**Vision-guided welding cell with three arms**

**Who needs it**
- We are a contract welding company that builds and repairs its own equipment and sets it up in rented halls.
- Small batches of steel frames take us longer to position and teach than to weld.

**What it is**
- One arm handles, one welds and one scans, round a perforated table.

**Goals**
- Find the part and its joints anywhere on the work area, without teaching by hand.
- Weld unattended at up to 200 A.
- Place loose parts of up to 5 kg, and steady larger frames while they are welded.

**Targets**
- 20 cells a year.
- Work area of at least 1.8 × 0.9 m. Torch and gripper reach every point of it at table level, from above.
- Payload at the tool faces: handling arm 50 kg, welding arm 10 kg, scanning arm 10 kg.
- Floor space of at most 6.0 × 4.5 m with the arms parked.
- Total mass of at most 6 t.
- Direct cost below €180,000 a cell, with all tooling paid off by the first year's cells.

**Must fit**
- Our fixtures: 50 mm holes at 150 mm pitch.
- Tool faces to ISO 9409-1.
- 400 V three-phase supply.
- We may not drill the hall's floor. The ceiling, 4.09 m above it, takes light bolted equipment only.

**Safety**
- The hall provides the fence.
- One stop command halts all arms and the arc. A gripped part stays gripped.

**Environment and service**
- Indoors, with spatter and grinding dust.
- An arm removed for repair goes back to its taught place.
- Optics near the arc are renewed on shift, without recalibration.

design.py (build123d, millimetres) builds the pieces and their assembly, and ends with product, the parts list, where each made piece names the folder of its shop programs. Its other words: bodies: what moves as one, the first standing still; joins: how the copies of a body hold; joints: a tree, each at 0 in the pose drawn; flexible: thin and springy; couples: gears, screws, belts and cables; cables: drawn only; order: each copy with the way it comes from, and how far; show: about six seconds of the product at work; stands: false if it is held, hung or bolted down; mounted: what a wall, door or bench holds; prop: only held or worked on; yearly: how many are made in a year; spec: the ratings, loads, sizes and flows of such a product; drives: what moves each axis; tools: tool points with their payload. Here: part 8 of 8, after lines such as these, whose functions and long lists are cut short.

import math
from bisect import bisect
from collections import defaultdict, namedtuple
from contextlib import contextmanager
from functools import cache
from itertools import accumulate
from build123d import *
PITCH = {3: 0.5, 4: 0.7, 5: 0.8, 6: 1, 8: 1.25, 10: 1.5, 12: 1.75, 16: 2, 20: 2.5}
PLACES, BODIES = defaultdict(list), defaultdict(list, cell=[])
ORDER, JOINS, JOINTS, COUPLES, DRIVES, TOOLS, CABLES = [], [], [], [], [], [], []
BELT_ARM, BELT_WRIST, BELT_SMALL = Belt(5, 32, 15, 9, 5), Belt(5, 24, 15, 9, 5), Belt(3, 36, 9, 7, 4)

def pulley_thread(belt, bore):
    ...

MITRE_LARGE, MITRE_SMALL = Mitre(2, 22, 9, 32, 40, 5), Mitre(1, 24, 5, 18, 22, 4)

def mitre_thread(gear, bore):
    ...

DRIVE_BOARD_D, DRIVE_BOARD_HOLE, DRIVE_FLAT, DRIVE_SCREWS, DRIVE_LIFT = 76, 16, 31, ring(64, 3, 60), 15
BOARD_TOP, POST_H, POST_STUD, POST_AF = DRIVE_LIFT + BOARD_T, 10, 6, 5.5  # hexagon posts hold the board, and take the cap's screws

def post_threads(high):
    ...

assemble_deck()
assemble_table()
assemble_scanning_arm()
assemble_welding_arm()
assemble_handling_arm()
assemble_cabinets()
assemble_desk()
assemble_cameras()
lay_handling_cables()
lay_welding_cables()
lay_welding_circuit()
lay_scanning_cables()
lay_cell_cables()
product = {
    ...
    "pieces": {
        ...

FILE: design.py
        "Bearing 6000 outer": {"bought": "BEARING 6000"},
        "Bearing 6001 inner": {"bought": "BEARING 6001"},
        "Bearing 6001 outer": {"bought": "BEARING 6001"},
        "Bearing 6204 inner": {"bought": "BEARING 6204"},
        "Bearing 6204 outer": {"bought": "BEARING 6204"},
        "Bearing 6804 inner": {"bought": "BEARING 6804"},
        "Bearing 6804 outer": {"bought": "BEARING 6804"},
        "Bearing 6806 inner": {"bought": "thin section bearing 30 x 42 x 7, radial", "material": "bearing steel", "finish": "steel"},
        "Bearing 6806 outer": {"bought": "thin section bearing 30 x 42 x 7, radial", "material": "bearing steel", "finish": "steel"},
        "Bearing 6810 inner": {"bought": "thin section bearing 50 x 65 x 7, radial", "material": "bearing steel", "finish": "steel"},
        "Bearing 6810 outer": {"bought": "thin section bearing 50 x 65 x 7, radial", "material": "bearing steel", "finish": "steel"},
        "Bearing 6901 inner": {"bought": "BEARING 6901"},
        "Bearing 6901 outer": {"bought": "BEARING 6901"},
        "Bearing 11008 inner": {"bought": "slim crossed roller bearing 110 x 126 x 8, sealed", "material": "bearing steel", "finish": "steel"},
        "Bearing 11008 outer": {"bought": "slim crossed roller bearing 110 x 126 x 8, sealed", "material": "bearing steel", "finish": "steel"},
        "Needle bearing HK2010": {"bought": "needle bearing HK2010", "material": "bearing steel", "finish": "steel"},
        "Needle bearing HK1210": {"bought": "needle bearing HK1210", "material": "bearing steel", "finish": "steel"},
        "Roll pulley": {"bought": "timing pulley HTD 5M, 32 teeth, bore 30 with keyway, flanged", "material": "aluminium", "finish": "aluminium", "threads": pulley_thread(BELT_ARM, 30)},
        "Bend pulley": {"bought": "timing pulley HTD 5M, 32 teeth, bore 20 with keyway, flanged", "material": "aluminium", "finish": "aluminium", "threads": pulley_thread(BELT_ARM, 20)},
        "Wrist servo pulley": {"bought": "timing pulley HTD 5M, 32 teeth, bore 19 with keyway", "material": "aluminium", "finish": "aluminium", "threads": pulley_thread(BELT_ARM, 19)},
        "Wrist pulley": {"bought": "timing pulley HTD 5M, 24 teeth, bore 12 with keyway, flanged", "material": "aluminium", "finish": "aluminium", "threads": pulley_thread(BELT_WRIST, 12)},
        "Wrist plain pulley": {"bought": "timing pulley HTD 5M, 24 teeth, bore 12 with keyway", "material": "aluminium", "finish": "aluminium", "threads": pulley_thread(BELT_WRIST, 12)},
        "Small pulley 22": {"bought": "timing pulley HTD 3M, 36 teeth, bore 22 with keyway, flanged", "material": "aluminium", "finish": "aluminium", "threads": pulley_thread(BELT_SMALL, 22)},
        "Small pulley 8": {"bought": "timing pulley HTD 3M, 36 teeth, bore 8 with keyway, flanged", "material": "aluminium", "finish": "aluminium", "threads": pulley_thread(BELT_SMALL, 8)},
        "Small servo pulley": {"bought": "timing pulley HTD 3M, 36 teeth, bore 14 with keyway", "material": "aluminium", "finish": "aluminium", "threads": pulley_thread(BELT_SMALL, 14)},
        "Arm belt": {"bought": "timing belt HTD 5M, 15 wide, 480 long, endless", "material": "rubber", "finish": "black rubber", "flexible": True},
        "Bend belt": {"bought": "timing belt HTD 5M, 15 wide, 530 long, endless", "material": "rubber", "finish": "black rubber", "flexible": True},
        "Flange belt": {"bought": "timing belt HTD 5M, 15 wide, 390 long, endless", "material": "rubber", "finish": "black rubber", "flexible": True},
        "Small bend belt": {"bought": "timing belt HTD 3M, 9 wide, 690 long, endless", "material": "rubber", "finish": "black rubber", "flexible": True},
        "Small flange belt": {"bought": "timing belt HTD 3M, 9 wide, 870 long, endless", "material": "rubber", "finish": "black rubber", "flexible": True},
        "Mitre gear 20": {"bought": "mitre gear, module 2, 22 teeth, bore 20 with keyway, hardened", "material": "case-hardened steel", "finish": "steel", "threads": mitre_thread(MITRE_LARGE, 20)},
        "Mitre gear 12": {"bought": "mitre gear, module 2, 22 teeth, bore 12 with keyway, hardened", "material": "case-hardened steel", "finish": "steel", "threads": mitre_thread(MITRE_LARGE, 12)},
        "Mitre gear 10": {"bought": "mitre gear, module 1, 24 teeth, bore 10 with keyway, hardened", "material": "case-hardened steel", "finish": "steel", "threads": mitre_thread(MITRE_SMALL, 10)},
        "Mitre gear 8": {"bought": "mitre gear, module 1, 24 teeth, bore 8 with keyway, hardened", "material": "case-hardened steel", "finish": "steel", "threads": mitre_thread(MITRE_SMALL, 8)},
        "Key 2x2x8": {"bought": "parallel key DIN6885 A 2 x 2 x 8, steel C45", "material": "steel C45", "finish": "steel"},
        "Key 3x3x10": {"bought": "parallel key DIN6885 A 3 x 3 x 10, steel C45", "material": "steel C45", "finish": "steel"},
        "Key 4x4x16": {"bought": "parallel key DIN6885 A 4 x 4 x 16, steel C45", "material": "steel C45", "finish": "steel"},
        "Key 5x3x12": {"bought": "parallel key DIN6885-3 A 5 x 3 x 12, low form, steel C45", "material": "steel C45", "finish": "steel"},
        "Gear spacer 8x7": {"bought": "ground spacer ring 8 x 10 x 7", "material": "steel", "finish": "steel"},
        "Gear spacer 10x10": {"bought": "ground spacer ring 10 x 14 x 10", "material": "steel", "finish": "steel"},
        "Gear spacer 12x2": {"bought": "ground spacer ring 12 x 17 x 2", "material": "steel", "finish": "steel"},
        "Gear spacer 20x26": {"bought": "ground spacer ring 20 x 23 x 26", "material": "steel", "finish": "steel"},
        "Gear spacer 20x4": {"bought": "ground spacer ring 20 x 28 x 4", "material": "steel", "finish": "steel"},
        "Pinion spacer": {"bought": "ground spacer sleeve 12 x 15 x 48.4", "material": "steel", "finish": "steel"},
        "End washer": {"bought": "large plain washer ISO 7093, M5, 300 HV", "material": "steel", "finish": "zinc steel"},
        "Circlip 12": {"bought": "shaft circlip DIN 471 12 x 1, groove 11.5 x 1.1", "material": "spring steel", "finish": "blackened steel", "flexible": True},
        "Bulkhead": {"bought": "heavy-duty connector size 16, 400 V 35 A, housing and hood with inserts and grip frame", "material": "aluminium", "finish": "#8e8e8c paint", "grams": 220},
        "Hood": {"bought": "heavy-duty connector size 16, 400 V 35 A, housing and hood with inserts and grip frame", "material": "aluminium", "finish": "#9a9a96 paint", "grams": 330},
        "Grommet": {"bought": "rubber grommet for a 48 hole, bore 40", "material": "rubber", "finish": "black rubber", "grams": 10},
        "Leg grommet": {"bought": "rubber grommet for a 22 hole in a 10 wall, bore 16", "material": "rubber", "finish": "black rubber", "grams": 4},
        "Head grommet": {"bought": "rubber grommet for a 10 hole, bore 6", "material": "rubber", "finish": "black rubber", "grams": 1},
        "Deck grommet": {"bought": "rubber grommet for a 30 hole in a 12 plate, bore 24", "material": "rubber", "finish": "black rubber", "grams": 5},
        "Floor grommet": {"bought": "rubber grommet for a 60 hole, bore 52", "material": "rubber", "finish": "black rubber", "grams": 12},
        "Harness bush": {"bought": "slit rubber cable bush 65 x 28 x 18", "material": "rubber", "finish": "black rubber", "grams": 57},
        "Harness clamp": {"bought": "rubber-lined P-clip DIN 3016, 24 x 15, for M6", "material": "steel band with a rubber lining", "finish": "zinc steel", "grams": 18},
        "Hole plug": {"bought": "rubber sealing plug 7.5 x 6", "material": "rubber", "finish": "black rubber", "grams": 0.3},
        "Roof plug": {"bought": "rubber blanking plug for a 14 hole", "material": "rubber", "finish": "black rubber", "grams": 1.5},
        "Casing plug": {"bought": "rubber blanking plug for a 25 hole", "material": "rubber", "finish": "black rubber", "grams": 5},
        "Tube seal": {"bought": "radial lip seal G 25 x 32 x 4, FKM", "material": "rubber", "finish": "black rubber", "grams": 2},
        "Insert": {"bought": "INSERT M4x8"},
        "Shaft bush 20": {"bought": "sintered bronze bush 20 x 25 x 20", "material": "bronze", "finish": "bronze"},
        "Shaft bush 12": {"bought": "sintered bronze bush 12 x 15 x 12", "material": "bronze", "finish": "bronze"},
        "Tension arm": {"bought": "belt tensioner, roller 24 with ball bearing on a swivel arm", "material": "steel", "finish": "zinc steel"},
        "Tension roller 24": {"bought": "belt tensioner, roller 24 with ball bearing on a swivel arm", "material": "aluminium", "finish": "aluminium"},
        "Low tension arm": {"bought": "belt tensioner, roller 16 with ball bearing on a swivel arm", "material": "steel", "finish": "zinc steel"},
        "Tension roller 16": {"bought": "belt tensioner, roller 16 with ball bearing on a swivel arm", "material": "aluminium", "finish": "aluminium"},
        "High tension arm": {"bought": "belt tensioner, roller 16 with ball bearing on a swivel arm", "material": "steel", "finish": "zinc steel"},
        "Eye bolt": {"bought": "eye bolt DIN 580 M10", "material": "steel", "finish": "zinc steel", "grams": 110, "threads": [{"male": True, "d": 10, "pitch": PITCH[10], "from": [0, 0, 0], "to": [0, 0, -17]}]},
        "Spacer 8": {"bought": "spacer sleeve 6 x 3.2 x 8", "material": "brass", "finish": "nickel"},
        "Sleeve": {"bought": "spacer sleeve 10 x 6.6 x 8", "material": "brass", "finish": "nickel"},
        "Post M3x15": {"bought": "male-female hexagon standoff M3 x 15 + 6, 5.5 across flats, brass", "material": "brass", "finish": "nickel", "threads": post_threads(DRIVE_LIFT)},
        "Post M3x10": {"bought": "male-female hexagon standoff M3 x 10 + 6, 5.5 across flats, brass", "material": "brass", "finish": "nickel", "threads": post_threads(POST_H)},
        "Screw M3x6": {"bought": "ISO4762 M3x6"},
        "Screw M3x8": {"bought": "ISO4762 M3x8"},
        "Screw M3x12": {"bought": "ISO4762 M3x12"},
        "Screw M3x14": {"bought": "ISO4762 M3x14"},
        "Screw M3x16": {"bought": "ISO4762 M3x16"},
        "Screw M3x20": {"bought": "ISO4762 M3x20"},
        "Screw M4x8": {"bought": "ISO4762 M4x8"},
        "Screw M4x10": {"bought": "ISO4762 M4x10"},
        "Screw M4x12": {"bought": "ISO4762 M4x12"},
        "Screw M4x16": {"bought": "ISO4762 M4x16"},
        "Screw M4x20": {"bought": "ISO4762 M4x20"},
        "Screw M4x25": {"bought": "ISO4762 M4x25"},
        "Screw M5x12": {"bought": "ISO4762 M5x12"},
        "Screw M5x14": {"bought": "ISO4762 M5x14"},
        "Screw M5x16": {"bought": "ISO4762 M5x16"},
        "Screw M5x20": {"bought": "ISO4762 M5x20"},
        "Screw M5x55": {"bought": "ISO4762 M5x55"},
        "Screw M6x12": {"bought": "ISO4762 M6x12"},
        "Screw M6x14": {"bought": "ISO4762 M6x14"},
        "Screw M6x16": {"bought": "ISO4762 M6x16"},
        "Screw M6x20": {"bought": "ISO4762 M6x20"},
        "Screw M6x25": {"bought": "ISO4762 M6x25"},
        "Screw M6x35": {"bought": "ISO4762 M6x35"},
        "Screw M6x45": {"bought": "ISO4762 M6x45"},
        "Screw M8x14": {"bought": "ISO4762 M8x14"},
        "Screw M8x25": {"bought": "ISO4762 M8x25"},
        "Screw M8x30": {"bought": "ISO4762 M8x30"},
        "Screw M8x35": {"bought": "ISO4762 M8x35"},
        "Screw M8x85": {"bought": "ISO4762 M8x85"},
        "Screw M10x16": {"bought": "ISO4762 M10x16"},
        "Screw M10x30": {"bought": "ISO4762 M10x30"},
        "Screw M10x35": {"bought": "ISO4762 M10x35"},
        "Screw M10x50": {"bought": "ISO4762 M10x50"},
        "Screw M12x35": {"bought": "ISO4762 M12x35"},
        "Screw M12x45": {"bought": "ISO4762 M12x45"},
        "Screw M16x40": {"bought": "ISO4762 M16x40"},
        "Screw M16x50": {"bought": "ISO4762 M16x50"},
        "Screw M20x60": {"bought": "ISO4762 M20x60"},
        "Set screw M4x5": {"bought": "ISO4026 M4x5"},
        "Set screw M5x5": {"bought": "ISO4026 M5x5"},
        "Set screw M8x12": {"bought": "ISO4026 M8x12"},
        "Sunk screw M3x8": {"bought": "ISO10642 M3x8"},
        "Sunk screw M4x12": {"bought": "ISO10642 M4x12"},
        "Sunk screw M5x14": {"bought": "ISO10642 M5x14"},
        "Sunk screw M5x20": {"bought": "ISO10642 M5x20"},
        "Sunk screw M6x16": {"bought": "ISO10642 M6x16"},
        "Sunk screw M8x30": {"bought": "ISO10642 M8x30"},
        "Sunk screw M12x45": {"bought": "ISO10642 M12x45"},
        "Dowel 4x8": {"bought": "ISO2338 4x8"},
        "Dowel 5x16": {"bought": "ISO2338 5x16"},
        "Dowel 8x16": {"bought": "ISO2338 8x16"},
        "Dowel 8x20": {"bought": "ISO2338 8x20"},
        "Dowel 12x24": {"bought": "ISO2338 12x24"},
        "Spring pin 8x20": {"bought": "slotted spring pin ISO 8752 8 x 20, heavy duty, 42.76 kN in double shear", "material": "spring steel", "finish": "steel", "grams": 4.5},
        "Diamond pin 5x16": {"bought": "diamond locating pin, shank 5 m6 x 8, head 4.95 x 8, hardened and ground", "material": "hardened steel", "finish": "steel", "grams": 2},
        "Diamond pin 6x12": {"bought": "diamond locating pin, shank 6 m6 x 6, head 5.94 x 6, hardened and ground", "material": "hardened steel", "finish": "steel", "grams": 2},
        "Diamond pin 8x20": {"bought": "diamond locating pin, shank 8 m6 x 10, head 7.92 x 10, hardened and ground", "material": "hardened steel", "finish": "steel", "grams": 6},
        "Diamond pin 12x24": {"bought": "diamond locating pin, shank 12 m6 x 12, head 11.88 x 12, hardened and ground", "material": "hardened steel", "finish": "steel", "grams": 17},
    },
    "bodies": dict(BODIES),
    "joins": JOINS,
    "joints": JOINTS,
    "couples": COUPLES,
    "drives": DRIVES,
    "tools": TOOLS,
    # Supply: 400 V three-phase and earth to the two cabinets, whose controllers (main switch, fuses, fans, servo amplifiers, contactors, 24 and 48 V supplies) are left out.
    #   Each cabinet and its door have an earth stud; each arm is earthed through its base connector.
    # Handling arm, from its base connector: 400 V servo power, 35 A peak to H1 and H2, 25 A to H3, 9 A to H4, H5 and H6, 3 A to the gripper;
    #   24 V 6 A for the seven brakes; 5 V and data for the seven encoders. Brakes and encoders pass the measuring board, which backs the encoders up
    #   with its cell and switches and fuses the brakes. One hybrid lead to each servo carries power, brake and encoder.
    # Welding arm, from its base connector: 200 V servo power, 30 A peak to W2, 18 A to W1 and W3, 8 A to W4, W5 and W6; 24 V 3 A for the six brakes;
    #   encoders and measuring board as above.
    # Arc, from the welding supply: 250 A at 27 V through the hose package, the wire feeder and the torch cable; back through the work clamp, its jumper, the table's ribs
    #   and the 50 mm2 return lead. The gripper is insulated from its arm. The same hoses carry gas, wire, 42 V 2 A for the feeder, the shock sensor's contact and the
    #   stereo head's Ethernet and air. Mains, gas and air come from the hall. The supply's control lead, to the low cabinet, carries arc enable (two channels), start, set values and those signals.
    # Scanning arm, from the pedestal's socket: 48 V 30 A and the CAN bus, from board to board; a plug in the last board ends the bus. All six axes at rated torque and full speed draw 30 A,
    #   S1 to S3 23 A, and one large axis at its peak 21 A; the controller holds the sum to 30 A. Each pole has four 0.82 mm2 cores on four contacts of 8.5 A. Each drive board has the bridge for
    #   its motor (8.5 A, 25 A for a second, on two contacts a phase), the switch for its brake solenoid and the readers of its two encoder rings. The stereo head has its own Gigabit Ethernet lead, with power.
    # Cameras: power over Ethernet, 48 V 4 W each, through the post. The computer reaches cameras, heads and controllers by its Ethernet lead to the tall cabinet.
    # Stop: the buttons on the desk and on both cabinets' doors lie in series in two channels, which the lead between the cabinets joins. They open the contactors of the three arms
    #   and the supply's arc enable, and the brakes fall in
    "cables": CABLES,
    "order": ORDER,
    "show": [
        {"move": {"S1": -20, "S2": -27, "S3": -10, "S4": -100, "S5": -32, "S6": -11, "W2": -4.6, "W3": 18.3, "W5": -60,
                  "H1": 10.2, "H2": -25.4, "H3": 20.2, "H4": -16.4, "H5": 6.4, "H6": -58.6, "jaw": -90}, "seconds": 1.3},
        {"move": {"S1": -3, "S2": -17, "S3": 8, "S4": -55, "S5": -40, "S6": -9, "H2": -31.4, "H3": 19.1, "H4": -14.3, "H5": 13.2, "H6": -61.4}, "seconds": 0.9},
        {"move": {"jaw": -116, "W1": 1.1, "W2": -9.8, "W3": 8.1, "W4": -1, "W5": -44.8, "W6": 1.7, "S1": -26, "S2": -37, "S3": 2, "S4": -93, "S5": -52, "S6": -17}, "seconds": 0.8},
        {"move": {"W1": -10.2, "W2": -9.2, "W3": 7.7, "W4": 9.7, "W5": -45.7, "W6": -16.4}, "seconds": 1.7, "steady": True},
        {"move": {"W2": -5.2, "W3": 18.8, "W5": -60.7, "H2": -25.4, "H3": 20.2, "H4": -16.4, "H5": 6.4, "H6": -58.6, "jaw": -90}, "seconds": 0.6},
        {"move": {name: 0 for name in (*(f"{arm}{k}" for arm in "HWS" for k in range(1, 7)), "jaw")}, "seconds": 1.2},
    ],
    "stands": False,
    "mounted": ["Post plate-1", *(f"Deck sole-{k}" for k in range(1, 7))],  # the post is bolted to the ceiling; the deck only lies on the hall's floor
    "spec": {"grams": 5_400_000, "volts": 400},  # estimate: arms 665, 170 and 29 kg, deck 3.6 t, the rest 0.9 t
}
